Our gait laboratory studies how above-knee amputees walk, sit and climb stairs with a leg that adds power instead of only braking. We need a self-contained powered knee-and-ankle prosthesis for the right side, to build ourselves and open up between experiments. It is steered by muscle signals from ten skin electrodes and one reference on the thigh. Its controller must also know both joint angles and the axial load in the shank.

The first wearers weigh up to 100 kg. They walk indoors, dry, at 10 to 30 °C, always with an assistant. If the supply fails, the knee must yield slowly and not collapse. The thigh socket comes with the leg. It is first made to a round trial form, about 150 mm across at the top, and hangs on by suction. Socket and leg join through standard prosthetic pyramids and a four-hole face of 36 mm, so that our alignment parts fit.

| Item | Target or limit |
|---|---|
| Volume | 5 a year |
| Parts and machining | under €20,000 a leg |
| Mass with battery and socket | 5.6 kg |
| Knee and ankle axes above floor (sound leg) | 458 and 58 mm |
| Shank width, leads and plugs aside | 115 mm |
| Shank's reach from load line toward the other leg | 65 mm |
| Walking load | 1,200 N |
| Proof load (ISO 10328, P5), heel at 15°, forefoot at 20° | 2,240 N |
| Knee torque, peak / lasting | 85 / 12 N m |
| Ankle torque, peak / lasting | 110 / 25 N m |
| Unloaded speed, knee / ankle | 450 / 180 °/s |
| Knee travel | straight to 100° |
| Ankle travel | 20° toes up, 40° toes down |
| Alignment tilt at each pyramid | 6° each way |
| Supply (our chargers) | 22.2 V |
| Running | 60 W average for 1.5 h |
| Service interval | 40,000 strides |

# The design

**1. What the loads ask for**

Three cases size the leg.
- **Push-off.** 1,200 N at the ball of the foot, 122 mm ahead of the ankle, takes 1,200 × 0.122 = 146 N m. That is more than the ankle drive's 110.
- **Heel proof load.** 2,240 N at 15° drives the knee past straight with 580 N × 446 mm − 2,164 N × 54 mm = 142 N m. A stop must take this, not the motor.
- **Forefoot proof load.** It forces the toes up, so the ankle needs a stop there too.

**2. One flat case beside the load line**

Both gear trains lie in one narrow case on the side of the sound leg, 19 to 57 mm from the load line. Motors, battery and boards fill the other side. A case centred on the load line would reach less far inward. But each joint would then need a hub on both sides of it, and a cover could not come off without parting the joint. Here one cover on each half opens the whole train.

Each joint is a fork: one bearing sits in the cover, the other in an ear across the gap. At the knee the bearings' middles are 80 mm apart. In walking the ear carries 1,200 × 51.5/80 = 773 N, 47.5 mm out from the case. That bends the case floor with 37 N m, so the floor under the upper part of the knee yoke is 10 mm thick, and the yoke's upper screw is an M4 × 20 cap screw.

**3. Belt and two chains for each joint**

A ball screw and crank lose half their leverage at the ends of a 120° stroke (cos 60°). Strain-wave gears are compact, but two of them cost far more than stock chain, and the €20,000 aim decides against them. Two chain stages alone would need about 13:1 each. With 8 teeth of 8.5 mm pitch, that wheel would be 280 mm across.

| | Belt | First chain | Last chain | Total |
|---|---|---|---|---|
| Knee | 12:98 | 8:47 | 8:29 | 174:1 |
| Ankle | 18:98 | 8:47 | 8:29 | 116:1 |

At 90% efficiency the knee motor's 0.095 N m gives 14.9 N m lasting and the ankle motor's 0.29 gives 30. Peaks ask 0.54 and 1.05 N m of them, for about half a second.

The output sprocket's pitch radius is 39.3 mm, so the last chain pulls 2.2 kN at the knee and 2.8 kN at the ankle. ANSI 25H breaks at 5.5 kN, which is too close. The last stage is therefore 270H, which breaks at 12. The wheels lie in two layers: belt and last chain next to the cover, first chain next to the floor.

**4. Tension without moving the motors**

One per cent of wear in 52 links of 6.35 mm, the longer chain, is 3.3 mm, or 1.65 mm of centre distance. The intermediate shafts therefore run in eccentric cups with a throw of 2 mm. A hexagon bar through each hollow shaft turns the far cup with the near one, so both ends move together from the cover's side. An idler on an eccentric stud tightens each belt. Capped ports let a probe reach chains and belt with the case shut.

**5. A shank in two halves, to weigh the wearer**

Gauges on a one-piece case would read mostly bending. So the halves are joined by two parallel links, 47 mm apart, which take bending and shear, and by a gauged ring, which takes the axial load. With 1,200 N at the ball, the links carry 1,200 × (122 + 65)/47 = 4.8 kN each. Two PTFE-lined bushes, 8 × 10 mm, bear 30 MPa in each eye and keep friction from bypassing the ring.

**6. A spring that shares the push-off**

Asking 146 N m of the motor would raise the ankle chain's pull to 3.7 kN. Instead a roller on the ankle yoke presses a leaf in the foot from about 4° of forward roll, and this load bypasses the chain. The leaf is spring steel, 5 mm thick and 56 wide at its root. At the stop I estimate 1.6 kN on the roller: 1,600 × 129/(56 × 5²/6) = 885 MPa, against about 1,400 tensile. Its fatigue life is still to be worked out and tested.

The foot plate is a milled 7075 channel with a rocker at the ball, of radius 60 over its tread, and a 10 mm foam heel. Carbon laminate would be lighter, but moulds and lay-up for five feet a year go against the price aim.

**7. Stops and alignment**

Urethane pads stop the knee at 5° past straight and 115° bent. The heel proof load puts 142/0.0285 = 5 kN on the front pad, or 12.5 MPa. At the ankle, a chin on the yoke meets the foot plate at 25° toes up, and its tail meets a pad at 45° down.

A bought double receiver tilts 7° on each pyramid. The knee pyramid is hardened 42CrMo4. Its 13.3 mm neck bears 215 MPa at 85 N m and about 550 under the heel proof load, which would yield 7075.

**8. Power, signals and failure**

- **Battery.** A bought 22.2 V, 5 Ah pack holds 111 Wh. A strap holds it. To change it, also cut the tie on its lead and pull the plug.
- **Boards.** A drive board and a control board sit in a nylon carrier. An aluminium bridge takes the transistors' heat to the case.
- **Angles.** A magnetic encoder on each ear faces a magnet on the output shaft. The ankle's is on the shank, so no wire crosses the ankle.
- **Leads.** Motor leads run outside to plugs that can be reached. The knee encoder's lead runs behind the battery. One signal cable passes the knee in a loop, with an inline plug.
- **Failure.** The stop switch cuts off and shorts both motors. With no supply, a normally-on short across the knee motor makes the knee yield slowly. The ankle motor needs one too, because an ankle left free at push-off can make the wearer fall; it isn't in the model yet.

**Making five a year**

- **Cases, covers, yokes, brackets, links, foot plate:** milled 7075, no tooling. Most case pockets have corners of 5.3 to 5.5 mm for an ordinary cutter, and walls are 2.5 mm.
- **Shafts:** turned 42CrMo4 with ground journals. The 8-tooth sprockets are cut in one with their shafts.
- **Large sprockets:** laser-cut, then bored and toothed by milling.
- **Cups, magnet holders, motor sleeve:** turned aluminium.
- **Leaf, striker, lead guard, heat bridge:** laser-cut sheet.
- **Socket, carrier, lids, cradle, foot caps:** sintered PA12, where one-off curves cost no mould.
- **Bought:** motors, belts, chains, bearings, battery, receiver, socket pyramid, valve, electrodes.

**Assembly and service**

1. Fit link pins, yoke, inner cups and motor to each case.
2. Close both chains round their wheels on the bench. Set the bracket in its fork and lower the three shafts in together. Clamp the hub, then fit idler and belt.
3. Join the two halves with links and load ring.
4. Pick a shim for 0.05 to 0.15 mm of end play at each joint. Close the covers and fit the outer cups.
5. Tension from the joint back to the motor, then cap the ports.
6. Screw on the finished foot, then fit encoders, carrier, boards, lid and cradle.
7. Fit the socket, battery and strap, and plug in the signal cable.

Every 40,000 strides the chains are waxed and checked through the ports, and tensioned at their cups. At 1% of wear they are changed, the ankle's last chain at its count of strides if that comes first.

**Check against the brief**

| Target | Verdict |
|---|---|
| Price | Not costed: parts and machining need quotes. Stock chains, a metal foot and tool-free processes serve it |
| Mass 5.6 kg | **Missed:** about 6.45 kg by estimate. The chains alone are 383 g, and foot and spring are metal. Foot plate and leaf weigh about 0.6 kg together (142 cm³ of 7075 and 28 cm³ of steel), so a carbon foot alone can't save the 0.85 kg. Can you accept this, or shall I work out a carbon foot, with its moulds, and lighten other parts too? |
| Axis heights | Met: 458 and 58 mm |
| Width 115, reach 65 mm | Met: 103.5 mm over the lid's tie post, and 58.5 mm over the tensioning cups |
| Walking and proof loads | To be tested. I estimate 300 MPa in the foot plate's ribs at proof. With the front pad's 5 kN, the heel proof load puts (4,980 × 54.5 − 2,164 × 25.8)/80 = 2.7 kN on the knee's ear bearing, slightly over its static rating of 2.55. That bearing must be a stronger one, such as a 6003 in a larger ear |
| Peak torques | Gearing suits them; the belts' teeth, pulled with 95 and 123 N, are to be worked out, and motor heating to be tested |
| Lasting torques | Motor ratings give 14.9 and 30 N m, against 12 and 25. Not shown until heating at 30 °C is tested, in the knee's sleeve and under the carrier's lid |
| Speeds | Met at 22.2 V: 511 and 201 °/s, against 450 and 180 |
| Travel | Met: −5 to 115°, against 0 to 100°; 25° up, 45° down, against 20° and 40° |
| Tilt 6° | Met: 7° |
| Supply, 1.5 h at 60 W | Met: 22.2 V; 111/60 = 1.85 h from a full, new pack |
| 40,000 strides | **Missed** until a fatigue test shows that the ankle's last chain lasts that long; if it doesn't, that stage needs a stronger chain. The other parts' wear is to be tested too |
| Slow yielding without supply | To be tested |
| Pyramids, four-hole face, 11 electrodes | Met |
| Joint angles, axial load | Sensors are fitted and wired; the load ring is to be calibrated |
| Round trial socket on suction | Size met: about 150 mm inside the brim. Its hold and the sintered wall's airtightness are to be tested |

**Weak spots that stay open**

- The ankle's last chain works above its endless-life load and is a wear part. It could break under a wearer before it reaches 1% of wear, so it must be changed by a count of strides, which a fatigue test has to set.
- The 8-tooth sprockets wear the chains fast. If the wear test falls short, they need more teeth.
- Holding the shank level with a shoe on uses all of the knee's lasting torque.
- With the socket tilted more than 3° rearward, it meets the calf just before the flexion stop. Such an alignment needs a thicker flexion pad.
- Without power the ankle has only its spring, its stops and, once its short is added, the drag of its motor. If the supply fails at push-off and this drag is too weak, the wearer can fall: the damping has to be tested.

The model that follows lacks a stride count for the ankle's last chain, the ankle motor's short, the stronger ear bearing and the lighter parts. The first three and the test of the ankle's damping hold up the leg's release; the mass awaits your answer.

design.py (build123d, millimetres) builds the pieces and their assembly, and ends with product, the parts list, where each made piece names the folder of its shop programs. Its other words: bodies: what moves as one, the first standing still; joins: how the copies of a body hold; joints: a tree, each at 0 in the pose drawn; holds_by: the pair that keeps a setting, or hand, or load; stops: copies that meet at the end of a range; couples: gears, screws, belts and cables; followers: pushed along until they touch; order: each copy with the way it comes from, and how far; show: about six seconds of the product at work; stands: false if it is held, hung or bolted down; mounted: what a wall, door or bench holds; flexes: a piece that bends as the hinge; in_place: wound, tied or threaded where it sits; carries: the load of its use; yearly: how many are made in a year; spec: the ratings, loads, sizes and flows of such a product; drives: what moves each axis; tools: tool points with their payload; balances: it walks, flies, swims or balances; harnesses: wires and cables with their ends, holds and runs, cut to length; tolerances: datums, sizes and fits that matter, by piece. Part 1 of 4:

FILE: design.py
"""Powered knee and ankle prosthesis, right side. Each joint has a brushless motor, a toothed belt and two roller chains.

Pieces of the shank are drawn lying on their side: X runs rearward, Y up and Z along the joint axes, from the load line toward the covers.
"""
import math
from collections import namedtuple
from functools import cache

from build123d import *


def polar(radius, angle, centre=(0, 0)):
    return centre[0] + radius * math.cos(math.radians(angle)), centre[1] + radius * math.sin(math.radians(angle))


def bearing_of(a, b):
    return math.degrees(math.atan2(b[1] - a[1], b[0] - a[0]))


def arcs_of(circles):
    """Where a band, laid anticlockwise round circles (x, y, r), meets each and how far it turns there. A negative r lies outside the band."""
    normals = [bearing_of(a, b) - math.degrees(math.acos(round((a[2] - b[2]) / math.dist(a[:2], b[:2]), 11))) for a, b in zip(circles, circles[1:] + circles[:1])]
    return [(start, (end - start) % 360 if circle[2] > 0 else -((start - end) % 360)) for circle, start, end in zip(circles, normals[-1:] + normals, normals)]


Chain = namedtuple("Chain", "pitch bush gap plates plate_r pin tooth seat tip rise")


class Stage:
    """A chain of `count` links from a large sprocket, turned by `turn`, to a small one that lies toward `heading`.

    The small one's shaft runs in eccentric cups. With a new chain their centre lies `throw` degrees off the heading; a turn away from it tightens.
    """

    def __init__(self, centre, turn, heading, teeth, chain, count, throw):
        (big, small), pitch = teeth, chain.pitch
        self.radii = [pitch / 2 / math.sin(math.pi / n) for n in teeth]
        step, distance = self.radii[0] - self.radii[1], count * pitch / 2
        for _ in range(40):
            slant, span = math.degrees(math.asin(step / distance)), math.sqrt(distance**2 - step**2) / pitch
            on_big, on_small = big * (90 + slant) / 180, small * (90 - slant) / 180
            distance -= (on_big + on_small + 2 * span - count) * pitch / 2
        self.big, self.small, self.heading, self.chain = centre, polar(distance, heading, centre), heading, chain
        self.cup, self.cup_turn, self.sense = polar(THROW, heading + throw, self.small), heading + throw, math.copysign(1, throw)
        meets, leaves = heading + 90 - slant, heading + 270 + slant
        first = (turn - meets) * big / 360 % 1
        self.turn = leaves + (first - on_big - span) % 1 * 360 / small
        self.pins = []
        for run in (first + k for k in range(count)):
            if run < on_big + span:
                angle = meets + min(run, on_big) * 360 / big
                self.pins.append(polar(max(run - on_big, 0) * pitch, angle + 90, polar(self.radii[0], angle, self.big)))
            else:
                run -= on_big + span
                angle = leaves + min(run, on_small) * 360 / small
                self.pins.append(polar(max(run - on_small, 0) * pitch, angle + 90, polar(self.radii[1], angle, self.small)))


class Belt:
    """A toothed belt of `count` teeth from the pulley on a stage's small shaft to the motor. An idler on its back, left or right of that line, draws it tight.

    With new chains the idler's eccentric stud has `reserve` degrees left to turn.
    """

    def __init__(self, stage, motor, pinion, count, side, reserve):
        self.big, self.small, self.heading = stage.small, motor, bearing_of(stage.small, motor)
        pulley, small = (*self.big, PULLEY_TEETH * BELT_PITCH / math.tau), (*motor, pinion * BELT_PITCH / math.tau)
        aside = 22
        for _ in range(200):
            self.idler = polar(IDLER_OUT, self.heading + side * aside, self.big)
            self.wheels = [pulley, *[small, (*self.idler, -FAST_BEARING[1] / 2 - BELT_BACK)][::side]]
            arcs = arcs_of(self.wheels)
            wraps = [math.radians(turned) * wheel[2] for wheel, (_, turned) in zip(self.wheels, arcs)]
            spans = [math.sqrt(math.dist(a[:2], b[:2])**2 - (a[2] - b[2])**2) for a, b in zip(self.wheels, self.wheels[1:] + [pulley])]
            aside += (sum(wraps + spans) - count * BELT_PITCH) / 4
        self.pins, run = [], math.radians(stage.turn - arcs[0][0]) * pulley[2] % BELT_PITCH
        for wheel, (start, turned), on_wheel, span in zip(self.wheels, arcs, wraps, spans):
            if wheel is small:
                self.turn = start + math.degrees(run / wheel[2])
            if wheel[2] < 0:  # the stud's throw lies `reserve` degrees off the belt's pull
                self.stud_turn = start + turned / 2 + reserve * side
                self.stud = polar(IDLER_THROW, self.stud_turn, self.idler)
            while run < on_wheel + span:
                angle = start + math.degrees(min(run, on_wheel) / wheel[2])
                self.pins.append((polar(max(run - on_wheel, 0), angle + 90, polar(wheel[2], angle, wheel)), angle))
                run += BELT_PITCH
            run -= on_wheel + span


# Axes
ANKLE_Z, SHANK = 58, 400
KNEE_Z = ANKLE_Z + SHANK
OVERSTRETCH, FLEXION, TOES_UP, TOES_DOWN = 5, 115, 25, 45

# Levels across the leg, from the load line
BACK, LOBE, SPLIT, FACE, BOSS = 19, 30, 46.5, 53, 57
WALL, EDGE, COVE_R, LEAD, SKIN = 2.5, 4, 3, 0.4, 1.8
CHEEK = FACE - SPLIT
FLOOR, SHELF, ROOF = BACK + SKIN, BACK + CHEEK, FACE - SKIN
BED, VAULT = 24, 48  # tops of the ribs and bosses in case and cover
CROWN_BED = 29  # above the first chain, the knee case's floor is thick enough to carry the yoke from wall to wall
INNER_LINE, OUTER_LINE = 29.1, 40.8  # middle planes of the first chain, and of the belt and last chain
CORNER, RIB, SCREW_BOSS, COVER_BOSS = 5.5, 3, 3.2, 5.5

# Bearings (bore, outside, width, inner ring)
JOINT_BEARING, SLOW_BEARING, FAST_BEARING = (17, 30, 7, 21.2), (10, 26, 8, 15.1), (8, 16, 5, 10.6)
FLOOR_BEARING, SPINDLE_BEARING = (8, 19, 6, 11.5), (5, 13, 4, 7.6)

# Drive trains: HTD 3M belt, ANSI 25H chain and ISO 10190 270H chain; 174:1 at the knee and 116:1 at the ankle
# At peak torque the last chain pulls 2.2 kN at the knee and 2.8 kN at the ankle, and breaks at 12; the first pulls 0.7 kN and breaks at 5.5.
HEAVY = Chain(pitch=8.5, bush=5, gap=4.75, plates=(1.8, 1.4), plate_r=4.2, pin=(3.28, 13.15), tooth=4.4, seat=2.58, tip=1.1, rise=1.3)
LIGHT = Chain(pitch=6.35, bush=3.3, gap=3.18, plates=(1, 1), plate_r=3, pin=(2.3, 8.9), tooth=2.8, seat=1.72, tip=1, rise=0.9)
BELT_PITCH, BELT_W, PITCH_LINE, BELT_BACK, BELT_TOOTH_R, BELT_TOOTH_H, PULLEY_W = 3, 9, 0.38, 0.85, 0.87, 1.17, 10
GROOVE_R, GROOVE_DEPTH, GROOVE_TIP_R, GROOVE_MOUTH = 0.91, 1.28, 0.3, 2.48  # HTD 3M, ISO 13050
LAST_TEETH, FIRST_TEETH, PULLEY_TEETH, KNEE_PINION, ANKLE_PINION = (29, 8), (47, 8), 98, 12, 18
THROW, IDLER_THROW, IDLER_OUT = 2, 2, 59.5  # the cups take up 1% of wear in both chains at once; the idlers follow that, and keep six teeth in mesh
KNEE_MOTOR, ANKLE_MOTOR = (28, -199), (49, 148)
KNEE_LAST = Stage((0, 0), 0, 254, LAST_TEETH, HEAVY, 36, throw=-90)
KNEE_FIRST = Stage(KNEE_LAST.small, KNEE_LAST.turn, 299, FIRST_TEETH, LIGHT, 52, throw=-50)
KNEE_BELT = Belt(KNEE_FIRST, KNEE_MOTOR, KNEE_PINION, 120, side=-1, reserve=130)
ANKLE_LAST = Stage((0, 0), 0, 110, LAST_TEETH, HEAVY, 38, throw=90)
ANKLE_FIRST = Stage(ANKLE_LAST.small, ANKLE_LAST.turn, 80, FIRST_TEETH, LIGHT, 52, throw=48)
ANKLE_BELT = Belt(ANKLE_FIRST, ANKLE_MOTOR, ANKLE_PINION, 110, side=-1, reserve=110)

# Shafts
INNER_WHEEL, OUTER_WHEEL = INNER_LINE - LIGHT.tooth / 2, OUTER_LINE - HEAVY.tooth / 2
HEX, COLLAR_D, PILOT_D, HOLLOW_D, HUB_GAP, SLIT, HEX_LEAD = 18, 22, 21, 13, 0.5, 1.5, 1.5
OVERSIZE, UNDERSIZE = 0.005, 0.01  # k5 journals; the g6 journal that slides into the ear's bearing, and that bearing's press seat
DOWEL_D, DOWEL_SEAT, DOWEL_SLIP = 4.01, 3.99, 4.03  # an m6 pin, the hole that it is pressed into, and the one that slides over it
SMALL_DOWEL_D, SMALL_DOWEL_SEAT, SMALL_DOWEL_SLIP = 3.005, 2.98, 3.02
JOINT_FLANGE_D, JOINT_FLANGE_T, JOINT_CIRCLE = 41, 4.4, 16
FLANGE_D, FLANGE_T, FLANGE_CIRCLE, HUB_D, PULLEY_HUB_D, WEB_T = 33, 3.2, 13.5, 14, 20, 2.8
RELIEF_D, RELIEF, PINION_ROOM = 25, 0.5, 18
YOKE_THREAD, PYRAMID_THREAD, BRACKET_THREAD, ANCHOR_THREAD, POST_DEPTH, DOWEL_DEPTH = 13.5, 10.5, 14, 12, 6.2, 5.5
SLOW_NECK, FAST_NECK, END_PLAY = 12.6, 9.8, 0.1
SHIM = (30, 0.5, 22)  # DIN 988 behind each joint's bearing in the cover, picked from 0.1 to 1 thick for 0.05 to 0.15 of end play
SHIM_SEAT = VAULT + JOINT_BEARING[2] + END_PLAY + SHIM[1]
SCREW_ANGLES, DOWEL_ANGLES = (60, 120, 240, 300), (0, 180)
MAGNET_D, MAGNET_T, MAGNET_SUNK, HOLDER_D, HOLDER_L, HOLDER_SPIGOT = 6, 2.5, 2, 14, 5.3, 6

# Eccentric cups: two screws clamp the slotted rim of the outer one, and a hexagon bar through the hollow shaft turns the inner one with it
LARGE_CUP, SMALL_CUP, RIM, RIM_T, RIM_SCREW, CUP_END = 33, 23, 6.3, 1.5, 3.1, 2.5
CUP_TRAVEL, CUP_SLACK, SPANNER_PIN = 130, 25, 2.5  # degrees in all, and back from a new chain's setting
INNER_CUP, INNER_FLANGE, TIE, TIE_SEAT, TIE_ROOM = 26, (29, 1.2), 4, 4.04, 5.2
STUD_TAIL, STUD_FOOT, STUD_COLLAR, STUD_THREAD, NUT_SEAT, NUT_ROOM = 3.7, 21, 14.4, 5, 51.5, 14  # the idler's stud
SLEEVE_D, SLEEVE_SPIGOT, SLEEVE_RIM_D, SLEEVE_RIM_T, SLEEVE_END = 37, 34, 42, 3, -32
SLEEVE_CIRCLE, SLEEVE_ANGLES, SLEEVE_LUG_R = 24.5, (-15, 90, 195), 4
KNEE_MOTOR_D, KNEE_MOTOR_FACE, SLEEVE_FLOOR, KNEE_MOTOR_CIRCLE, KNEE_MOTOR_PILOT = 30, 32, 2.8, 11, 12
FLAT_MOTOR_D, FLAT_MOTOR_END, FLAT_MOTOR_CIRCLE, FLAT_MOTOR_PILOT = 60, -15, 17, 22
KNEE_SPINDLE, ANKLE_SPINDLE, SPINDLE_FLAT, PINION_HUB, PINION_FLANGE, MOTOR_TAB = 5, 8, 0.5, 5, 0.6, 65

# Cases
JOINT_R, SLOW_R, FAST_R, KNEE_TAIL_R, ANKLE_TAIL_R, LUG_R, BOSS_D = 47, 56, 53, 21.5, 24, 8.5, 35
CROWN_R, SHOULDER_R, SHOULDER_DOWN = 17, 8.5, 18  # the thick part of the knee case ends below the path of the adapter, however that is tilted
LINK, RING, EYE_R, PIN_D, PIN_L, LINK_PLAY = 30, 46, 6.5, 6, 32, 0.1
RING_R, RING_SLOT, RING_FLAT = 10, 14, 8
# 1200 N upright at the ball puts 4.8 kN on each link: 30 MPa on its bushes, and 250 MPa of bending on its hardened pins
LINK_PIN, LINK_PIN_SEAT, LINK_PIN_SLIP, LINK_BUSH, LINK_R, LINK_WAIST = 8.01, 7.99, 8.03, (10, 10), 8, 22
PIN_LIP, DRIFT_D = 0.8, 5  # a lip in each cheek keeps the link pin in, and leaves a way for a drift; pins are picked to 0.2 in length
KNEE_PINS = [(-50, -161), (-50, -208), (65, -170)]
HORN_FRONT, HORN_SCREW, RECESS = -97, (-86, 224), [(-33, -165.5), (-30.5, -196.5), (-7, -196.5)]
HORN_ROOT, HORN_RECESS = (-56, 178), [(-85, 206), (-78, 206), (-80, 214)]  # where a rib meets the horn, and the recess in its cheeks
ANKLE_PINS = [(x - LINK, y + SHANK) for x, y in KNEE_PINS[:2]] + [(KNEE_PINS[2][0], KNEE_PINS[2][1] + SHANK - RING)]
COVER_SINK_D, COVER_SINK = 8, 3.2
PORT, PORT_D, PORT_SEAT = (169, 40), 11, -82  # belt inspection port: height, level; its seat
PORT_THREAD, PORT_END = 12, -53
# Ports in the covers over a free span of the last chain, of the first (through the pulley's windows) and of the belt
KNEE_PORTS, ANKLE_PORTS = [(-33.5, -38), (-13, -120.5), (46, -164.5)], [(-39, 38), (3, 116), (38, 162)]
KEY_PORT = (0, 27)  # with the knee straight, a ball-ended key reaches the adapter's inner screw through cover, sprocket and case
CAP_HOLE, PORT_CAP = 10, (-2.5, (10.2, 0), (13, 0.8))
KNEE_YOKE_SCREWS, KNEE_YOKE_DOWELS = [(-23.5, -4), (-27, -13), (-19, -19.5)], [(-36, -5), (-27, -22.5)]
ANKLE_YOKE_SCREWS, ANKLE_YOKE_DOWELS = [(-28, 30), (-14, 41), (-5, 32)], [(-36, 38), (4, 41)]
CRADLE_SCREWS = [(-42, -52), (-10, -127), (-2, -152)]
CARRIER_SCREWS = [(-52, 64), (16, 66), (-30, 168), (-2, 171)]
BRIDGE_SCREWS, RESISTOR_SCREW = [(-41, 110), (-41, 150)], (-2, 104)

# Forks
KNEE_EAR, ANKLE_EAR, EAR_T, KNEE_EAR_R, ANKLE_EAR_R = -36, 2, 11, 20, 18.5
TROUGH, TROUGH_R, TROUGH_IN, FLARE, FLARE_LAND = (-9, 0), 25, 18.6, 8, 6
BARREL_R, BARREL_NOSE, BARREL_TAIL, NOSE_R, NOOK_R, PYRAMID_SEAT = 17, 34, 28.5, 10, 3.2, 13
FOOT_HUB_R, FOOT_HUB_END, YOKE_FLANGE = 15, 28.5, 9
KNEE_PINCH, FOOT_PINCH = (4, -13.3), (15, -14)  # seats of the screws that draw the slit hubs shut
POSTS, POST_D, POST_H = [(-15.5, 0), (15.5, 0)], 5.4, 4
GUARD_SCREWS, GUARD_T, GUARD_END = [(-24, -8.5), (-16.5, -18.5)], 2.5, -53
GUARD_TAIL = -8  # leaves room for a charger's plug of 14 mm
# Urethane stops: width, length, thickness, and their levers; at peak torque each bears 7 to 9 MPa
KNEE_PAD, ANKLE_PAD, NOSE_LEVER, FLEXION_LEVER, TAIL_LEVER = (9.5, 42, 3), (17, 18, 4), 28.5, 23.2, 44
ROLLER, ROLLER_D, ROLLER_W = (-47, -13.4), 16, 11
ROLLER_SEAT, STUD_L, STUD_PLAIN, ROLLER_BOSS = 17.5, 16, 8, 7
CHIN_LEVER, CHIN_FLAT, CHIN_R = 67, 6, 4  # under the forefoot's proof load the toes-up stop bears 2.9 kN, and the ear's bearing 2.3 kN

# Foot, about its own middle line
FOOT_X, TOE_OUT, TREAD_T, PLATE_T = 21, 5, 2, 8
SOLE = TREAD_T + PLATE_T
HEEL, BALL, PLATE_W = 70, -122, 58
BALL_R, TOE_RISE, TOE_RAMP, TOE_R, TOE_WRAP = 60, 16, 60, 7, 60  # the rocker: an arc at the ball, a ramp, and a nose that the tread wraps
TOE_TAPER, TOE_W, TOE_TREAD, TREAD_TAPER = -166, 42, 38, 25
KEEL_TOP, KEEL_FLOOR, KEEL_RIB, KEEL_BAY, TOE_BAY = 22.5, 4.5, 5, (-124, -42), (-141, 14.5)
SPINE_W, HAUNCH_W, BAY_NOSE, KEEL_DIP = 8, 14, 12, (-8, 6)
HEEL_STEP, HEEL_PAD_T, HEEL_SHELF = 44, 10, 17
BRACKET_SCREWS, BRACKET_BASE = (-14, 3, 20), (-26, 27)
LEAF_T, LEAF_W, LEAF_TIP_W, LEAF_ROOT, LEAF_END, LEAF_TIP, LEAF_ASIDE, LEAF_Z = 5, 56, 11, -166, -194, -33, 6, 26.5
STRIKER_L, STRIKER_T, LEAF_BEND = 18, 1.5, 7
LEAF_SCREWS = [(-13, -185), (0, -185), (13, -185)]
PEDESTAL, CAP_SCREW, CAP_RAIL, CAP_GRIP = (-13, -68, 5), (-113, 13), (20, 9), 3
CAP_WALL, CAP_HEM, CAP_FULL, HEEL_CAP_H, HEEL_CAP_T = 1.6, 3, 0.78, 21, 3.5
CAP_ROWS = [(-86, 37, -2, 39), (-122, 39, -1, 40.5), (-160, 38.2, 7, 41), (-184, 34, 14.5, 40.5), (-197, 25.5, 20.5, 39), (-203, 10, 27, 36)]  # place, half width, bottom, top

# Prosthetic pyramid, its double receiver with room for 7 degrees each way, and the four-hole face of 36 mm
DOME_R, DOME_D, DOME_FOOT, PYRAMID_TOP, PYRAMID_W, PYRAMID_D, FLANK, NECK_R = 25, 32, 0.7, 16, 17.5, 21, 14, 3.1
DOME_CENTRE = DOME_FOOT - math.sqrt(DOME_R**2 - DOME_D**2 / 4)
NECK_Z = DOME_CENTRE + math.sqrt(DOME_R**2 - PYRAMID_D**2 / 4)
PYRAMID_T, PYRAMID_BASE, PYRAMID_HOLES, FOUR_HOLE = 4, (37, 34), (27, 24), 36
ADAPTER_D, ADAPTER_L, ADAPTER_MID, ADAPTER_BOSS, GRIP_Z, GRIP_L = 34, 35, 19.5, (12, 15, 2), 12, 12
ADAPTER_MOUTH, ADAPTER_ROOM = (23.4, 7), (26.4, 8.5)  # side and corner radius
PYRAMID_Z = KNEE_Z + BARREL_R
SOCKET_Z = PYRAMID_Z + 2 * ADAPTER_MID + PYRAMID_T

# Socket: radius and height of its bowl, and the cone above it
SOCKET_AXIS, SOCKET_WALL, SOCKET_FLOOR = (4, -3), 3.5, 14
ANCHOR_W, ANCHOR_T, ANCHOR_R, ANCHOR_BOSS = 50, 4, 7, 12
BOWL = [(35, 0), (50, 14), (62, 32), (67, 60)]
SOCKET_RIDGE, SOCKET_LIP = (66.2, 56, 1.8), (36.5, 2, 2)  # beads round the bowl: radius, height, and their own radius
BRIM, BRIM_DIP, BRIM_WALL = (80, 250), 50, 3
ELECTRODE_H, ELECTRODE_ANGLES = 135, range(210, 511, 30)
VALVE, VALVE_SLOPE, VALVE_D, VALVE_HEAD = (287, 49.3, 11), 42, 10, (15, 3.5)  # angle round the socket, radius and height of its seat
POD, POD_H, POD_FACE, POD_BOARD, POD_FLOOR = (54, 66), 75, 79, 72, 69.5
POD_PLUGS = {"lead": (20.8, 0), "electrodes": (-4, 19.8)}
POD_SCREWS, AMPLIFIER, AMPLIFIER_HOLES = [(-21.5, 27.5), (21.5, -27.5)], (48, 46), [(-20, -19), (20, 19)]

# Battery, cradle and strap, about the knee axis
PACK_SIDES, PACK_MID, PACK, PACK_R, PACK_CAP = (-32, 6), (-26, -100), (72, 142), 20, 17
CRADLE_T, CRADLE_RIM, STRAP_Y, STRAP_W, STRAP_T, CABLE_D, CABLE_X = 2.5, 15.3, -98, 25, 1.5, 3.8, -52
BACK_STOPS, LEDGE_T = (STRAP_Y + 26, STRAP_Y - 36), 4
CRADLE_WINDOWS = [(-26, -73, 52, 22), (-26, -104, 52, 26), (-37, -143, 32, 38)]  # middle and size

# Electronics carrier and boards, about the ankle axis
CARRIER_RIM, LID_T, CARRIER_WALL, CARRIER_TOP, CARRIER_STEP, CARRIER_BOTTOM, CARRIER_FRONT = -16, 2, 2, 178.5, 120, 27, -62
CARRIER_CHIN = 12
CARRIER_REAR, GUARD_R = 36, FLAT_MOTOR_D / 2 + 1.5 + CARRIER_WALL
SLOTS, SLOT_W = [(1, 152, 46), (0, 77, 58)], 16  # level, height, length
BOARD_LEVEL, BOARD_T, TAB_T, INSERT_L = -2, 1.6, 3, 4
GAP_PAD_T, BRIDGE_T, BRIDGE_SPAN, BRIDGE_TOP, BRIDGE_WEB, BRIDGE_FOOT = 1, 2, (97, 163), -11, -31, -46  # the bridges' heat goes to the case
GAP_PAD = (BRIDGE_TOP - BRIDGE_WEB - BRIDGE_T, BRIDGE_SPAN[1] - BRIDGE_SPAN[0], GAP_PAD_T)
RESISTOR, RESISTOR_HOLE = (21, 16, 5), 5.5  # TO-247
DRIVE_MID, DRIVE_BOARD, CONTROL_MID, CONTROL_BOARD = (-22, 126), (74, 84), (-11, 61), (86, 42)
BOARD_MARGIN = 4
LID_SCREWS = [(-58, 173), (14, 173), (-42, 33), (29, 33), (28, 104)]
WINDOWS = [(-22, 139, 74, 52), (-22, 80, 18, 28)]  # middle and size of the openings for the plugs
JACK, JACK_BODY, JACK_BUSH, SWITCH, SWITCH_BODY, BUTTON = (-40, 61), (9, 9, 11), (6, 17), (12, 74), (9.5, 9, 11), (4.5, 16.4)
BUTTON_CAP, BUTTON_GUARD, BUTTON_ROOM = (10, 2.5), (5, 5, 6), 18
TIE_POST, TIE_POST_SIZE, TIE_POST_L, TIE_EYE = (-6, 93), (11, 4), 27, (5.5, 3)  # its place from front to back
PLUG_D, PLUG_HEAD, PLUG_TAIL, BUTTON_TRAVEL = 7.5, 14.5, 13, 2.4
DRIVE_PLUGS = {"ankle motor": (-46, 156), "battery": (-46, 139), "knee motor": (-46, 122), "knee encoder": (-55, 153.5), "brake": (6, 114),
               "knee halls": (10.5, 148), "ankle halls": (10.5, 133), "link": (-22, 89)}  # places from front to back
CONTROL_PLUGS = {"link": (-22, 73), "ankle encoder": (17, 43.2), "load": (28.8, 61)}
ENCODER_NETS = ["+3V3", "GND", "ENC_SCK", "ENC_MISO", "ENC_MOSI", "ENC_CS"]
LINK_NETS = ["+12V", "GND", "STOP", "LINK_SCK", "LINK_MISO", "LINK_MOSI", "LINK_CS"]
LOAD_NETS, SIGNAL_NETS = ["+3V3", "GND", "LOAD_P", "LOAD_N"], ["+5V", "GND", "CANH", "CANL"]
ELECTRODE_NETS = [f"SKIN{k + 1}" for k in range(len(ELECTRODE_ANGLES))]
PHASE_PINS = ("1", "3", "4")
ENCODER_R, ENCODER_REACH = 19, 22


def phase_nets(joint):
    return [f"{joint.upper()}_{phase}" for phase in "UVW"]


def hall_nets(joint):
    return ["+12V", "GND", *(f"{joint.upper()}_HALL{k}" for k in (1, 2, 3))]


def on_board(middle, place):
    """A place in the carrier, as seen from the parts' side of the board with that middle."""
    return middle[0] - place[0], place[1] - middle[1]


def level(z):
    return Plane.XY.offset(z)


def wrap(*wheels):
    """The face inside a band laid anticlockwise round circles (x, y, r). A negative r lies outside the band; a plain number is a hollow blend between its neighbours."""
    circles = []
    for k, wheel in enumerate(wheels):
        if not isinstance(wheel, tuple):
            (ax, ay, ar), (bx, by, br) = wheels[k - 1], wheels[(k + 1) % len(wheels)]
            d, a, b = math.hypot(bx - ax, by - ay), ar + wheel, br + wheel
            wheel = (*polar(a, math.degrees(math.atan2(by - ay, bx - ax) - math.acos((a * a + d * d - b * b) / (2 * a * d))), (ax, ay)), -wheel)
        circles.append(wheel)
    edges = []
    for a, b, (start, turned) in zip(circles, circles[1:] + circles[:1], arcs_of(circles)):
        end = start + turned
        if a[2]:
            edges.append(Edge.make_three_point_arc(*(polar(a[2], start + turned * share, a) for share in (0, 0.5, 1))))
        if math.dist(polar(a[2], end, a), polar(b[2], end, b)) > 1e-4:
            edges.append(Edge.make_line(polar(a[2], end, a), polar(b[2], end, b)))
    return Face(Wire(edges))


def eased(sketch, radius):
    """The sketch with its corners rounded as a cutter leaves them: those of a pocket, or with a negative radius those round a boss."""
    faces = []
    for face in sketch.faces():
        try:
            faces.append(Face(face.outer_wire().offset_2d(-radius).offset_2d(radius)))
        except (RuntimeError, ValueError):
            continue  # a nook too narrow for the cutter stays solid
    return [face if face.normal_at().Z > 0 else -face for face in faces]


def cove(wall, floor, z):
    """The hollow blend where a wall meets the outer side of a floor that begins at level z."""
    with BuildPart(mode=Mode.PRIVATE) as blend:
        with BuildSketch(level(z)):
            add(wall)
            offset(amount=2 * COVE_R)
        extrude(amount=LEAD)
        with BuildSketch(level(z)):
            add(wall)
        extrude(amount=-COVE_R - LEAD)
        fillet(blend.faces().filter_by(Plane.XY).sort_by(Axis.Z)[1].inner_wires()[0].edges(), COVE_R)
        with BuildSketch(level(z)):
            add(floor)
            offset(amount=-0.05)
        extrude(amount=2 * COVE_R, both=True, mode=Mode.INTERSECT)
    return blend.part


def holes(points, d, mouth, end, lead=0.0, plane=Plane.XY):
    """Holes from the level of their mouth to that of their end, with a 45 degree lead-in or countersink."""
    way, seat = (0, 0, 0) if end > mouth else (180, 0, 0), (Align.CENTER, Align.CENTER, Align.MIN)
    with Locations(*[plane.location * Location((x, y, mouth), way) for x, y in points]):
        Cylinder(d / 2, abs(end - mouth), align=seat, mode=Mode.SUBTRACT)
        if lead:
            Cone(d / 2 + lead, d / 2, lead, align=seat, mode=Mode.SUBTRACT)


def stepped(start, *steps, lead=LEAD):
    """Half the section of a turned piece: (diameter, level at which it ends) in turn, with both ends chamfered."""
    points, z = [], start
    for d, end in steps:
        points, z = points + [(d / 2, z), (d / 2, end)], end
    first, last = points[0][0], points[-1][0]
    if lead:
        points = [(first - lead, start), (first, start + lead), *points[1:-1], (last, z - lead), (last - lead, z)]
    return Plane.XZ * Face(Wire.make_polygon([(0, start), *points, (0, z)]))


def circle_of(radius, angles, centre=(0, 0)):
    return [polar(radius, angle, centre) for angle in angles]


def corners(size, margin=0, centre=(0, 0)):
    return [(centre[0] + i * (size[0] / 2 - margin), centre[1] + j * (size[1] / 2 - margin)) for i in (-1, 1) for j in (-1, 1)]


def rim_screws(stage, d):
    """They stand near the slack end of the rim's slots."""
    angle = stage.cup_turn + stage.sense * (CUP_TRAVEL / 2 - CUP_SLACK)
    return circle_of(d / 2 + RIM_SCREW, (angle, angle + 180), stage.cup)


def cup_screws(last, first):
    return rim_screws(last, LARGE_CUP) + rim_screws(first, SMALL_CUP)


AXIS = [(0, 0)]
KNEE_TRAIN, ANKLE_TRAIN = (KNEE_LAST, KNEE_FIRST, KNEE_BELT), (ANKLE_LAST, ANKLE_FIRST, ANKLE_BELT)
SLEEVE_LUGS, SLEEVE_SCREWS = circle_of(SLEEVE_CIRCLE, SLEEVE_ANGLES), circle_of(SLEEVE_CIRCLE, SLEEVE_ANGLES, KNEE_MOTOR)
KNEE_MOTOR_SCREWS = circle_of(KNEE_MOTOR_CIRCLE, (0, 120, 240))
FLAT_MOTOR_SCREWS = circle_of(FLAT_MOTOR_CIRCLE, (70, 190, 310))
ANKLE_MOTOR_SCREWS = [(ANKLE_MOTOR[0] + x, ANKLE_MOTOR[1] + y) for x, y in FLAT_MOTOR_SCREWS]


# ---------------------------------------------------------------- cases and covers
def knee_lobes(inset=0, joint=True, crown=True):
    slow, fast = (*KNEE_LAST.cup, SLOW_R - inset), (*KNEE_FIRST.cup, FAST_R - inset)
    front = arcs_of([slow, (0, 0, JOINT_R - inset)])[0][0]
    shoulder = polar(SHOULDER_DOWN, front + 90, polar(JOINT_R - SHOULDER_R, front))
    top = [40 + inset, (0, 0, JOINT_R - inset)] if joint else [22 + inset, (0, 0, CROWN_R - inset), (*shoulder, SHOULDER_R - inset)]
    return wrap(slow, fast, 200 + inset, (*KNEE_MOTOR, KNEE_TAIL_R - inset), fast, 50 + inset, *([slow, *top] if crown else []))


def ankle_lobes(inset=0, joint=True):
    slow = (*ANKLE_LAST.cup, SLOW_R - inset)
    return wrap(*([(0, 0, JOINT_R - inset), 70 + inset] if joint else []), slow, 45 + inset, (*ANKLE_BELT.stud, 14 - inset), (*ANKLE_MOTOR, ANKLE_TAIL_R - inset), 45 + inset,
                (*ANKLE_FIRST.cup, FAST_R - inset), *([slow] if joint else []))


def on_wall(face, front, rear):
    """Points of an outline at the given heights, along its front and its rear."""
    across = lambda y: (face & Edge.make_line((-200, y), (200, y))).bounding_box()
    return [(round(across(y).min.X, 1), y) for y in front] + [(round(across(y).max.X, 1), y) for y in rear]


KNEE_SCREWS = on_wall(knee_lobes(SCREW_BOSS), (-8, -113, -173), (-41, -76, -174))
ANKLE_SCREWS = on_wall(ankle_lobes(SCREW_BOSS), (30, 120), (50, 102)) + [HORN_SCREW, polar(ANKLE_TAIL_R - SCREW_BOSS, 10, ANKLE_MOTOR)]
KNEE_DOWELS = on_wall(knee_lobes(SCREW_BOSS + 1), (-20,), ())  # the link pins locate the covers' other ends
ANKLE_DOWELS = on_wall(ankle_lobes(SCREW_BOSS + 1), (14,), ())


def knee_outline(joint=True):
    """The lobes with the cheeks that take the link pins."""
    ankle = (ANKLE_FIRST.cup[0], ANKLE_FIRST.cup[1] - SHANK, -FAST_R - 1)
    fast = (*KNEE_FIRST.cup, FAST_R - 8)
    with BuildSketch() as outline:
        add(knee_lobes(joint=joint))
        add(wrap((*KNEE_PINS[0], LUG_R), 16, (*KNEE_PINS[1], LUG_R), ankle, (*KNEE_MOTOR, KNEE_TAIL_R), (*SLEEVE_SCREWS[0], EYE_R), (*KNEE_PINS[2], LUG_R), fast))
    return eased(outline.sketch, -15)[0]


def horn():
    top, low = ANKLE_PINS[:2]
    return wrap((*top, LUG_R), (top[0], HORN_SCREW[1], 12), (HORN_FRONT + 20, 185, 20), 60, (*ANKLE_FIRST.cup, FAST_R), 10, (low[0] + 10.5, low[1] + 2, LUG_R))


def ankle_outline(joint=True):
    with BuildSketch() as outline:
        add(ankle_lobes(joint=joint))
        add(horn())
        add(wrap((*ANKLE_MOTOR, ANKLE_TAIL_R), (*ANKLE_PINS[2], LUG_R)))
    return eased(outline.sketch, -10)[0]


def ankle_wall(joint=True):
    """The lobes with the web that ties the horn's cheeks together, in front of the lower link."""
    end, sill = ANKLE_PINS[0][1] - LUG_R, PORT[0] + PORT_D / 2 + 2
    web = wrap((HORN_FRONT - 2, 130, 0), (-30, 130, 0), (-30, sill, 0), (HORN_FRONT + WALL + 10, sill + 10, -10), (HORN_SCREW[0] + 4.5, HORN_SCREW[1] - 14, -10), (*HORN_SCREW, 4),
               (HORN_SCREW[0] + 3, end, 0), (HORN_FRONT - 2, end, 0))
    return eased(ankle_lobes(joint=joint) + (horn() & web), -10)[0]


def room(lobes, screws, dowels, boss=SCREW_BOSS):
    """The inside of a case or cover, round the bosses of its screws and dowels"""
    with BuildSketch() as inside:
        add(lobes)
        with Locations(*screws):
            Circle(boss, mode=Mode.SUBTRACT)
        with Locations(*dowels):
            Circle(SCREW_BOSS + 1, mode=Mode.SUBTRACT)
    return eased(max(inside.faces(), key=lambda face: face.area), CORNER)[0]


def bays(inside, train, pads):
    """The pockets between the bosses and the ribs that tie these to each other and to the walls"""
    with BuildSketch() as floor:
        add(inside)
        for stage in train:
            add(wrap((*stage.big, RIB / 2), (*stage.small, RIB / 2)), mode=Mode.SUBTRACT)
        for stage in train[:2]:
            with Locations(stage.cup):
                Rectangle(2.4 * SLOW_R, RIB, rotation=stage.heading + 90, mode=Mode.SUBTRACT)
        for pad in pads:
            add(pad, mode=Mode.SUBTRACT)
    return eased(floor.sketch, CORNER - 0.2)


def disc(centre, radius):
    return Face(Wire.make_circle(radius, Plane((*centre, 0))))


def spur(start, end):
    return wrap((*start, 4), (*end, 4))


def floor_pads(inside, train, screws):
    """Bosses for the inner cups, and for each screw in the back a spur from the nearest boss or wall."""
    bosses = [disc([round(v, 1) for v in stage.cup], INNER_FLANGE[0] / 2 + 2) for stage in train[:2]]
    nearest = lambda p: min((tuple(face.outer_wire().closest_points((*p, 0))[0])[:2] for face in (inside, *bosses)), key=lambda q: math.dist(p, q))
    return bosses + [spur(p, nearest(p)) for p in screws]


def cheek_recess(points):
    """Lightens a pair of cheeks on their inner faces"""
    return wrap(*[(*corner, CORNER) for corner in points])


def pin_lip(mouth, end):
    return end + math.copysign(PIN_LIP, mouth - end)


def pin_holes(pins, link_hole, mouth, end):
    """The links' pins are pressed into the case, and the cover slides over them and shuts them in."""
    holes(pins[:2], link_hole, mouth, pin_lip(mouth, end), LEAD)
    holes(pins[:2], DRIFT_D, mouth, end)
    holes(pins[2:], PIN_D + 0.02, mouth, end, LEAD)


def case_holes(train, screws, dowels, pins, yoke_screws, yoke_dowels, tapped):
    cups = [stage.cup for stage in train[:2]]
    holes(cups, INNER_FLANGE[0] + 0.4, BED, BED - INNER_FLANGE[1])
    holes(cups, INNER_CUP, BED - INNER_FLANGE[1], BACK, LEAD)
    holes([train[2].stud], STUD_TAIL + 0.1, BED, STUD_FOOT - 0.3)
    holes(screws, 3, SPLIT, SPLIT - 10)
    holes(dowels, DOWEL_SEAT, SPLIT, SPLIT - 7, LEAD)
    pin_holes(pins, LINK_PIN_SEAT, SHELF, BACK)
    holes(yoke_screws, 4.5, BED, BACK, 2.25)
    holes(yoke_dowels, DOWEL_SEAT, BACK, LOBE, LEAD)
    holes(tapped, 3, BACK, SHELF)


KNEE_TAPPED, ANKLE_TAPPED = SLEEVE_SCREWS + CRADLE_SCREWS, [*CARRIER_SCREWS, *BRIDGE_SCREWS, RESISTOR_SCREW]


def make_knee_case():
    inside, deep = (room(knee_lobes(WALL, joint), KNEE_SCREWS, KNEE_DOWELS) for joint in (True, False))
    chain_room = room(knee_lobes(WALL, crown=False), KNEE_SCREWS, KNEE_DOWELS) + disc(KNEE_YOKE_SCREWS[1], CORNER)
    pads = [wrap((0, 0, CROWN_R), (-44, 0, 10), (-54, -22, 6), (-18, -21, 6)), disc(KNEE_MOTOR, KNEE_TAIL_R + 4), spur(KNEE_MOTOR, SLEEVE_SCREWS[1]),
            *floor_pads(deep, KNEE_TRAIN, CRADLE_SCREWS)]
    with BuildPart() as case:
        with BuildSketch(level(BACK)):
            add(knee_outline(joint=False))
        extrude(amount=CHEEK)
        fillet(case.edges().group_by(Axis.Z)[0], EDGE)
        with BuildSketch(level(FLOOR)):
            add(cheek_recess(RECESS))
        extrude(amount=SHELF - FLOOR, mode=Mode.SUBTRACT)
        for start, end, joint in ((SHELF, LOBE, False), (LOBE, SPLIT, True)):
            with BuildSketch(level(start)):
                add(knee_lobes(joint=joint))
            extrude(amount=end - start)
        add(cove(knee_lobes(joint=False), knee_lobes(), LOBE))
        levels = (SPLIT, LOBE + SKIN, CROWN_BED, BED, FLOOR)
        for top, floor, shape in zip(levels, levels[1:], (inside, deep, chain_room, bays(chain_room, KNEE_TRAIN, pads))):
            with BuildSketch(level(floor)):
                add(shape)
            extrude(amount=top - floor, mode=Mode.SUBTRACT)
        holes(AXIS, COLLAR_D + 0.6, BACK, CROWN_BED)
        holes([KNEE_MOTOR], SLEEVE_SPIGOT, BACK, BED, LEAD)
        holes([KEY_PORT], CAP_HOLE, LOBE, LOBE + SKIN)
        holes(KNEE_YOKE_SCREWS[:1], 4.5, CROWN_BED, BACK)
        case_holes(KNEE_TRAIN, KNEE_SCREWS, KNEE_DOWELS, KNEE_PINS, KNEE_YOKE_SCREWS[1:], KNEE_YOKE_DOWELS, KNEE_TAPPED)
    return case.part


def make_ankle_case():
    inside, deep = (room(ankle_lobes(WALL, joint), ANKLE_SCREWS, ANKLE_DOWELS) for joint in (True, False))
    pads = [wrap((-36, 38, 6), (-36, 18, 6), (8, 28, 6), (6, 42, 6), (-14, 42, 6)), disc(ANKLE_MOTOR, ANKLE_TAIL_R - 2), disc(ANKLE_BELT.stud, NUT_ROOM - 1),
            spur(CARRIER_SCREWS[2], HORN_ROOT), *floor_pads(deep, ANKLE_TRAIN, ANKLE_TAPPED)]
    with BuildPart() as case:
        with BuildSketch(level(BACK)):
            add(ankle_outline(joint=False))
        extrude(amount=CHEEK)
        fillet(case.edges().group_by(Axis.Z)[0], EDGE)
        for start, end, joint in ((SHELF, LOBE, False), (LOBE, SPLIT, True)):
            with BuildSketch(level(start)):
                add(ankle_wall(joint))
            extrude(amount=end - start)
        for floor, shape in ((LOBE + SKIN, inside), (BED, deep), (FLOOR, [*bays(deep, ANKLE_TRAIN, pads), cheek_recess(HORN_RECESS)])):
            with BuildSketch(level(floor)):
                add(shape)
            extrude(amount=SPLIT - floor, mode=Mode.SUBTRACT)
        holes([ANKLE_MOTOR], FLAT_MOTOR_PILOT, BACK, BED, LEAD)
        holes(ANKLE_MOTOR_SCREWS, 4.5, BED, BACK)
        holes(AXIS, COLLAR_D + 0.6, LOBE, LOBE + SKIN)
        case_holes(ANKLE_TRAIN, ANKLE_SCREWS, ANKLE_DOWELS, ANKLE_PINS, ANKLE_YOKE_SCREWS, ANKLE_YOKE_DOWELS, ANKLE_TAPPED)
        holes([PORT], PORT_D, HORN_FRONT, PORT_SEAT, plane=Plane.YZ)
        holes([PORT], 6, PORT_SEAT, PORT_SEAT + PORT_THREAD, plane=Plane.YZ)
        holes([PORT], 5, PORT_SEAT, PORT_END, plane=Plane.YZ)
    return case.part


def cover(outline, lobes, recess, train, screws, dowels, pins, bosses, ports):
    last, first, belt = train
    inside = room(lobes, screws, dowels, COVER_BOSS)
    pads = [disc((0, 0), BOSS_D / 2 + 1), wrap((-60, 0, RIB / 2), (60, 0, RIB / 2)),
            wrap((*belt.small, ANKLE_TAIL_R - 2), (*belt.stud, NUT_ROOM - 1)) if belt.small in bosses else disc(belt.stud, NUT_ROOM - 1) + spur(belt.small, screws[-1])]
    for stage, d in ((last, LARGE_CUP), (first, SMALL_CUP)):
        pads.append(wrap(*[circle for screw in rim_screws(stage, d) for circle in ((*screw, 4), (*stage.cup, d / 2 + 3))]))
    with BuildPart() as lid:
        with BuildSketch(level(SPLIT)):
            add(outline)
        extrude(amount=CHEEK)
        fillet(lid.edges().group_by(Axis.Z)[-1], EDGE)
        with BuildSketch(level(FACE)):
            with Locations(*bosses):
                Circle(BOSS_D / 2)
        extrude(amount=BOSS - FACE)
        chamfer(lid.edges().group_by(Axis.Z)[-1], 1)
        for roof, shape in ((VAULT, inside), (ROOF, bays(inside, train, pads))):
            with BuildSketch(level(SPLIT)):
                add(shape)
            extrude(amount=roof - SPLIT, mode=Mode.SUBTRACT)
        if belt.small in bosses:  # a bearing here shares the belt's pull with the motor's own
            holes([belt.small], PINION_ROOM, VAULT, ROOF)
            holes([belt.small], SPINDLE_BEARING[1] - UNDERSIZE, ROOF, ROOF + SPINDLE_BEARING[2], LEAD)
            holes([belt.small], SPINDLE_BEARING[3] + 3, ROOF, ROOF + SPINDLE_BEARING[2] + RELIEF)
        with BuildSketch(level(SPLIT)):
            add(cheek_recess(recess))
        extrude(amount=ROOF - SPLIT, mode=Mode.SUBTRACT)
        holes(AXIS, JOINT_BEARING[1], VAULT, SHIM_SEAT, LEAD)
        holes(ports, CAP_HOLE, FACE, SPLIT)
        holes([last.cup], LARGE_CUP, FACE, VAULT, LEAD)
        holes([first.cup], SMALL_CUP, FACE, VAULT, LEAD)
        holes(cup_screws(last, first), 3, FACE, VAULT)
        holes([belt.stud], STUD_THREAD + 0.1, VAULT, FACE, LEAD)
        holes([belt.stud], NUT_ROOM, BOSS, NUT_SEAT)
        holes(screws, 3.4, FACE, SPLIT)
        holes(screws, COVER_SINK_D, FACE, FACE - COVER_SINK)
        holes(dowels, DOWEL_SLIP, SPLIT, SPLIT + 4, LEAD)
        pin_holes(pins, LINK_PIN_SLIP, SPLIT, FACE)
    return lid.part


def make_knee_cover():
    return cover(knee_outline(), knee_lobes(WALL), RECESS, KNEE_TRAIN, KNEE_SCREWS, KNEE_DOWELS, KNEE_PINS, [(0, 0), KNEE_MOTOR], [*KNEE_PORTS, KEY_PORT])


def make_ankle_cover():
    return cover(ankle_outline(), ankle_lobes(WALL), HORN_RECESS, ANKLE_TRAIN, ANKLE_SCREWS, ANKLE_DOWELS, ANKLE_PINS, AXIS, ANKLE_PORTS)


LINK_W = SPLIT - SHELF - 2 * LINK_PLAY


def make_link():
    """Turns on PTFE-lined bushes, so that little of the axial load passes by the ring. A set screw shuts the oil hole between each pair."""
    with BuildPart() as link:
        with BuildSketch():
            add(wrap((0, 0, LINK_R), LINK_WAIST, (LINK, 0, LINK_R), LINK_WAIST))
        extrude(amount=LINK_W)
        holes([(0, 0), (LINK, 0)], LINK_BUSH[0], LINK_W, 0, LEAD)
        holes([(0, LINK_W / 2)], 4, -LINK_R, 0, plane=Plane.YZ)
        holes([(0, LINK_W / 2)], 4, LINK + LINK_R, LINK, plane=Plane.YZ)
    return link.part


def make_load_ring():
    """Carries the axial load between the two cases; its flanks bend under the gauge"""
    low, high = (0, -RING_FLAT / 2, RING_R), (0, RING_FLAT / 2, RING_R)
    with BuildPart() as ring:
        with BuildSketch():
            add(wrap((0, -RING / 2, EYE_R), CORNER, low, high, CORNER, (0, RING / 2, EYE_R), CORNER, high, low, CORNER))
            SlotCenterToCenter(RING_FLAT, RING_SLOT, rotation=90, mode=Mode.SUBTRACT)
        extrude(amount=LINK_W)
        holes([(0, -RING / 2), (0, RING / 2)], PIN_D - 0.02, LINK_W, 0, LEAD)
    return ring.part


# ---------------------------------------------------------------- forks and brackets
def ear_holes(ear):
    """Bearing seat, way for the magnet and the encoder's screws"""
    holes(AXIS, JOINT_BEARING[1] - UNDERSIZE, ear + EAR_T, ear + EAR_T - JOINT_BEARING[2], LEAD)
    holes(AXIS, RELIEF_D, ear + EAR_T, ear + EAR_T - JOINT_BEARING[2] - RELIEF)
    holes(AXIS, HOLDER_D + 1, ear, ear + EAR_T)
    holes(POSTS, 2.5, ear - POST_H, ear - POST_H + POST_DEPTH)


def on_flexion_stop(lever):
    """A place on the trough's lower face, which lies a pad's thickness short of the bracket's tail at full flexion."""
    return polar(lever, -FLEXION, polar(KNEE_PAD[2], -FLEXION - 90))


def make_knee_yoke():
    land, foot = BACK - FLARE_LAND, TROUGH_R + FLARE
    sector = Face(Wire.make_polygon([(-5, 0), (-60, 0), (-60, -60), on_flexion_stop(60), on_flexion_stop(5)]))
    with BuildPart() as yoke:
        with BuildSketch(Plane((*TROUGH, 0), (1, 0, 0), (0, -1, 0))):
            with BuildLine():
                Polyline((TROUGH_R, land - FLARE), (TROUGH_R, KNEE_EAR + EAR_T), (0, KNEE_EAR + EAR_T), (0, BACK), (foot, BACK), (foot, land))
                RadiusArc((foot, land), (TROUGH_R, land - FLARE), -FLARE)
            make_face()
        revolve(axis=Axis((*TROUGH, 0), (0, 0, 1)))
        extrude(sector, amount=50, both=True, mode=Mode.INTERSECT)
        holes(AXIS, 2 * TROUGH_IN, KNEE_EAR, BACK)
        with BuildSketch(level(KNEE_EAR)):
            add(eased(disc((0, 0), KNEE_EAR_R) + (disc(TROUGH, TROUGH_R) & sector), -3.2))
        extrude(amount=EAR_T)
        with BuildSketch(level(KNEE_EAR)):
            with Locations(*POSTS):
                Circle(POST_D / 2)
        extrude(amount=-POST_H)
        ear_holes(KNEE_EAR)
        holes(KNEE_YOKE_SCREWS, 4, BACK, BACK - YOKE_THREAD)
        holes(KNEE_YOKE_DOWELS, DOWEL_SLIP, BACK, BACK - DOWEL_DEPTH, LEAD)
        holes(GUARD_SCREWS, 2.5, KNEE_EAR, KNEE_EAR + POST_DEPTH)
    return yoke.part


def make_lead_guard():
    """Hangs from the knee's ear beside the pack and carries the encoder's lead."""
    with BuildPart() as guard:
        with BuildSketch():
            add(wrap((*GUARD_SCREWS[0], 4), (GUARD_TAIL, GUARD_END + 6, 6), (*GUARD_SCREWS[1], 4)))
        extrude(amount=GUARD_T)
        holes(GUARD_SCREWS, 2.9, 0, GUARD_T)
    return guard.part

def on_tail(along, up):
    """A place on the ankle yoke's tail, from the middle of its pad as it lands with the toes fully down."""
    return polar(TAIL_LEVER + along, TOES_DOWN, polar(ANKLE_Z - HEEL_SHELF - ANKLE_PAD[2] - up, TOES_DOWN - 90))


def on_chin(along):
    """The middle of a round end of the ankle yoke's chin, which lies flat on its pedestal with the toes fully up."""
    return polar(CHIN_LEVER + along, 180 - TOES_UP, polar(ANKLE_Z - KEEL_TOP - CHIN_R, -90 - TOES_UP))


def yoke_windows():
    return [wrap((-51, 1.5, CORNER), (-35, 3, 8)), disc((29, 6), CORNER)]


def make_ankle_yoke():
    """The ear of the ankle; its nose carries the spring's roller, its chin and the flat shoe of its tail are the stops"""
    shoe = [(*on_tail(way * ANKLE_PAD[1] / 2, 3), 3) for way in (-1, 1)]
    chin = [(*on_chin(way * CHIN_FLAT / 2), CHIN_R) for way in (1, -1)]
    ear = wrap(*chin, 20, (*ROLLER, ROLLER_BOSS), 60, (0, 0, ANKLE_EAR_R), 30, *shoe, 90, (6, 18, 6), (-22, 18, 6))
    flange = wrap((-31, 23, 6), (4, 23, 6), (4, 41, 6), (-14, 41, 6), (-36, 38, 6))
    whole = eased(ear + flange, -CORNER)
    with BuildPart() as yoke:
        for start, end, shape in ((ANKLE_EAR, YOKE_FLANGE, ear), (YOKE_FLANGE, ANKLE_EAR + EAR_T, whole), (ANKLE_EAR + EAR_T, BACK, [flange, wrap(*shoe)])):
            with BuildSketch(level(start)):
                add(shape)
            extrude(amount=end - start)
        add(cove(ear, whole, YOKE_FLANGE))
        with BuildSketch(level(ANKLE_EAR + EAR_T)):
            with Locations(ROLLER):
                Circle(EYE_R)
        extrude(amount=ROLLER_SEAT - ANKLE_EAR - EAR_T)
        with BuildSketch(level(ANKLE_EAR)):
            with Locations(*POSTS):
                Circle(POST_D / 2)
        extrude(amount=-POST_H)
        with BuildSketch(level(ANKLE_EAR)):
            add(yoke_windows())
        extrude(amount=EAR_T, mode=Mode.SUBTRACT)
        ear_holes(ANKLE_EAR)
        holes([ROLLER], 6, ROLLER_SEAT, ANKLE_EAR)
        holes(ANKLE_YOKE_SCREWS, 4, BACK, YOKE_FLANGE)
        holes(ANKLE_YOKE_DOWELS, DOWEL_SLIP, BACK, YOKE_FLANGE, LEAD)
    return yoke.part


KNEE_HUB = (KNEE_EAR + EAR_T + HUB_GAP, BACK - HUB_GAP)
FOOT_HUB = (ANKLE_EAR + EAR_T + HUB_GAP, FOOT_HUB_END)
KNEE_PINCHES, FOOT_PINCHES = [(KNEE_PINCH[1], sum(KNEE_HUB) / 2 + side) for side in (-14, 0, 14)], [(FOOT_PINCH[1], FOOT_X)]
PYRAMID_SCREWS = corners(PYRAMID_HOLES)


def barrel_outline():
    """Its nose meets the front pad when the knee is just past straight, its tail the lower pad at full flexion."""
    under = lambda x: (x, (KNEE_PAD[2] - x * math.sin(math.radians(OVERSTRETCH))) / math.cos(math.radians(OVERSTRETCH)))
    wings = wrap((NOSE_R - BARREL_NOSE, BARREL_R - NOSE_R, NOSE_R), (*under(-BARREL_NOSE), 0), (*under(0), 0), (5, 0, 0), (BARREL_TAIL, 0, 0), (20, BARREL_R - 3, 3))
    return eased(disc((0, 0), BARREL_R) + wings, -NOOK_R)[0]


def clamp_hub(hub, slit_end, seat, screws, d, head):
    """A broached hexagon, slit below; the screws across the slit draw it tight on the shaft"""
    with BuildSketch(level(hub[0]), mode=Mode.PRIVATE) as opening:
        RegularPolygon(HEX / 2, 6, major_radius=False)
        Rectangle(SLIT, slit_end, align=(Align.CENTER, Align.MAX))
    extrude(opening.sketch, amount=hub[1] - hub[0], mode=Mode.SUBTRACT)
    holes(AXIS, HEX - 0.5, hub[1], hub[0], HEX_LEAD)
    holes(screws, head, 40, seat, plane=Plane.YZ)
    holes(screws, d + 0.5, seat, 0, plane=Plane.YZ)
    holes(screws, d, 0, -30, plane=Plane.YZ)


def make_knee_bracket():
    with BuildPart() as bracket:
        with BuildSketch(level(KNEE_HUB[0])):
            add(barrel_outline())
            with Locations((-PYRAMID_BASE[1] / 2 - 0.1, PYRAMID_SEAT)):
                Rectangle(50, 10, align=Align.MIN, mode=Mode.SUBTRACT)
        extrude(amount=KNEE_HUB[1] - KNEE_HUB[0])
        clamp_hub(KNEE_HUB, BARREL_R, KNEE_PINCH[0], KNEE_PINCHES, 3, 7)
        holes([(y, x) for x, y in PYRAMID_SCREWS], 4, -PYRAMID_SEAT, PYRAMID_THREAD - PYRAMID_SEAT, plane=Plane.XZ)
    return bracket.part


def bracket_window():
    return wrap((-8, -26, 6), (8, -26, 6))


def make_foot_bracket():
    base, (front, rear) = SOLE - ANKLE_Z, BRACKET_BASE
    with BuildPart() as bracket:
        with BuildSketch(level(FOOT_HUB[0])):
            add(wrap((0, 0, FOOT_HUB_R), (front, base, 0), (rear, base, 0)))
            add(bracket_window(), mode=Mode.SUBTRACT)
        extrude(amount=FOOT_HUB[1] - FOOT_HUB[0])
        clamp_hub(FOOT_HUB, 26, FOOT_PINCH[0], FOOT_PINCHES, 5, 9)
        holes([(x, FOOT_X) for x in BRACKET_SCREWS], 6, -base, -base - BRACKET_THREAD, plane=Plane.XZ)
    return bracket.part


def flank_at(z):
    return PYRAMID_W / 2 - (PYRAMID_TOP - z) * math.tan(math.radians(FLANK))


def neck_centre():
    return flank_at(NECK_Z + NECK_R) + NECK_R / math.cos(math.radians(FLANK)), NECK_Z + NECK_R


def pyramid_side():
    """Two flanks with the fillets at their roots, which leave a neck of 13.3 mm."""
    (x, z), top = neck_centre(), PYRAMID_TOP + 1
    return wrap((PYRAMID_D, 0, 0), (PYRAMID_D, NECK_Z, 0), (x, z, -NECK_R), (flank_at(top), top, 0), (-flank_at(top), top, 0), (-x, z, -NECK_R), (-PYRAMID_D, NECK_Z, 0), (-PYRAMID_D, 0, 0))


def pyramid_head():
    """Dome and inverted pyramid of the standard prosthetic coupling, standing on z = 0."""
    with BuildPart(mode=Mode.PRIVATE) as head:
        with BuildSketch(Plane.XZ):
            with BuildLine():
                Polyline((PYRAMID_D / 2, NECK_Z), (PYRAMID_D / 2, PYRAMID_TOP), (0, PYRAMID_TOP), (0, 0), (DOME_D / 2, 0), (DOME_D / 2, DOME_FOOT))
                RadiusArc((DOME_D / 2, DOME_FOOT), (PYRAMID_D / 2, NECK_Z), -DOME_R)
            make_face()
        revolve()
        for plane in (Plane.XZ, Plane.YZ):
            extrude(plane * pyramid_side(), amount=DOME_D, both=True, mode=Mode.INTERSECT)
    return head.part


def make_knee_pyramid():
    head = pyramid_head()
    with BuildPart() as pyramid:
        with BuildSketch():
            RectangleRounded(*PYRAMID_BASE, 3)
        extrude(amount=-PYRAMID_T)
        add(head)
        holes(PYRAMID_SCREWS, 10.2, NECK_Z, 0)
        holes(PYRAMID_SCREWS, 4.5, 0, -PYRAMID_T, 2.25)
    return pyramid.part


def make_socket_pyramid():
    head = pyramid_head()
    with BuildPart() as pyramid:
        with BuildSketch():
            RectangleRounded(51, 51, 7.5)
        extrude(amount=-PYRAMID_T)
        chamfer(pyramid.edges().group_by(Axis.Z)[-1], 0.6)
        add(head)
        holes(corners((FOUR_HOLE, FOUR_HOLE)), 6.6, 0, -PYRAMID_T, 3.42)
    return pyramid.part


def grip_places():
    """The adapter's eight set screws, each square to its flank, about the adapter's middle."""
    lower = [Rot(0, 0, a) * Pos(flank_at(GRIP_Z), 0, GRIP_Z - ADAPTER_MID) * Rot(0, 90 + FLANK, 0) * Pos(0, 0, GRIP_L) for a in (0, 90, 180, 270)]
    return lower + [Rot(180, 0, 0) * place for place in lower]


def make_adapter():
    with BuildPart() as adapter:
        revolve(stepped(-ADAPTER_L / 2, (ADAPTER_D, ADAPTER_L / 2), lead=1.5))
        width, height, proud = ADAPTER_BOSS
        for plane in (Plane.XZ, Plane.YZ):
            with BuildSketch(plane):
                with GridLocations(0, height + 2, 1, 2):
                    RectangleRounded(ADAPTER_D + 2 * proud, height, 4)
            extrude(amount=width / 2, both=True)
        for z, (side, corner) in ((-ADAPTER_L / 2, ADAPTER_MOUTH), (-5, ADAPTER_ROOM), (5, ADAPTER_ROOM), (ADAPTER_L / 2, ADAPTER_MOUTH)):
            with BuildSketch(level(z)):
                RectangleRounded(side, side, corner)
        loft(ruled=True, mode=Mode.SUBTRACT)
        with Locations((0, 0, DOME_CENTRE - ADAPTER_MID), (0, 0, ADAPTER_MID - DOME_CENTRE)):
            Sphere(DOME_R, mode=Mode.SUBTRACT)
        for place in grip_places():
            holes(AXIS, 8, 5, -GRIP_L, plane=Plane(place))
    return adapter.part


# ---------------------------------------------------------------- drive train
def tip_circle(teeth, chain):
    return chain.pitch / 2 / math.tan(math.pi / teeth) + chain.rise


def sprocket_outline(teeth, chain):
    seats = [(*polar(chain.pitch / 2 / math.sin(math.pi / teeth), 360 * k / teeth), -chain.seat) for k in range(teeth)]
    tips = [(*polar(tip_circle(teeth, chain), 360 * (k + 0.5) / teeth), chain.tip) for k in range(teeth)]
    return wrap(*[circle for pair in zip(seats, tips) for circle in pair])


def sprocket(teeth, chain, bore, bolt_circle, screw_hole, dowel, windows):
    with BuildPart() as wheel:
        with BuildSketch():
            add(sprocket_outline(teeth, chain))
            with PolarLocations(windows[0], windows[2], 180 / windows[2]):
                Circle(windows[1] / 2, mode=Mode.SUBTRACT)
        extrude(amount=chain.tooth)
        holes(AXIS, bore, chain.tooth, 0, LEAD)
        holes(circle_of(bolt_circle, SCREW_ANGLES), screw_hole, chain.tooth, 0)
        holes(circle_of(bolt_circle, DOWEL_ANGLES), dowel, chain.tooth, 0)
    return wheel.part


OUTPUT_SPROCKET = (LAST_TEETH[0], HEAVY, PILOT_D, JOINT_CIRCLE, 4.5, DOWEL_SLIP, (27, 13, 10))  # lightening holes last: circle, diameter, count
MIDDLE_SPROCKET = (FIRST_TEETH[0], LIGHT, HUB_D, FLANGE_CIRCLE, 3.4, SMALL_DOWEL_SLIP, (29, 23, 6))
PULLEY_WINDOWS, PULLEY_RIM = (30, 25, 6), 3.2


def make_output_sprocket():
    return sprocket(*OUTPUT_SPROCKET)


def make_middle_sprocket():
    return sprocket(*MIDDLE_SPROCKET)


def belt_radius(teeth):
    return teeth * BELT_PITCH / math.tau - PITCH_LINE


def grooves(teeth):
    return circle_of(belt_radius(teeth) - GROOVE_DEPTH + GROOVE_R, [360 * k / teeth for k in range(teeth)])


def pulley_outline(teeth):
    """Round grooves whose flanks flare into rounded tips."""
    tips = belt_radius(teeth) - GROOVE_TIP_R
    tip = lambda k, side: (*polar(tips, 360 * k / teeth + side * math.degrees(math.asin(GROOVE_MOUTH / 2 / tips))), GROOVE_TIP_R)
    return wrap(*[circle for k, groove in enumerate(grooves(teeth)) for circle in (tip(k, -1), (*groove, -GROOVE_R), tip(k, 1), (0, 0, belt_radius(teeth)))])
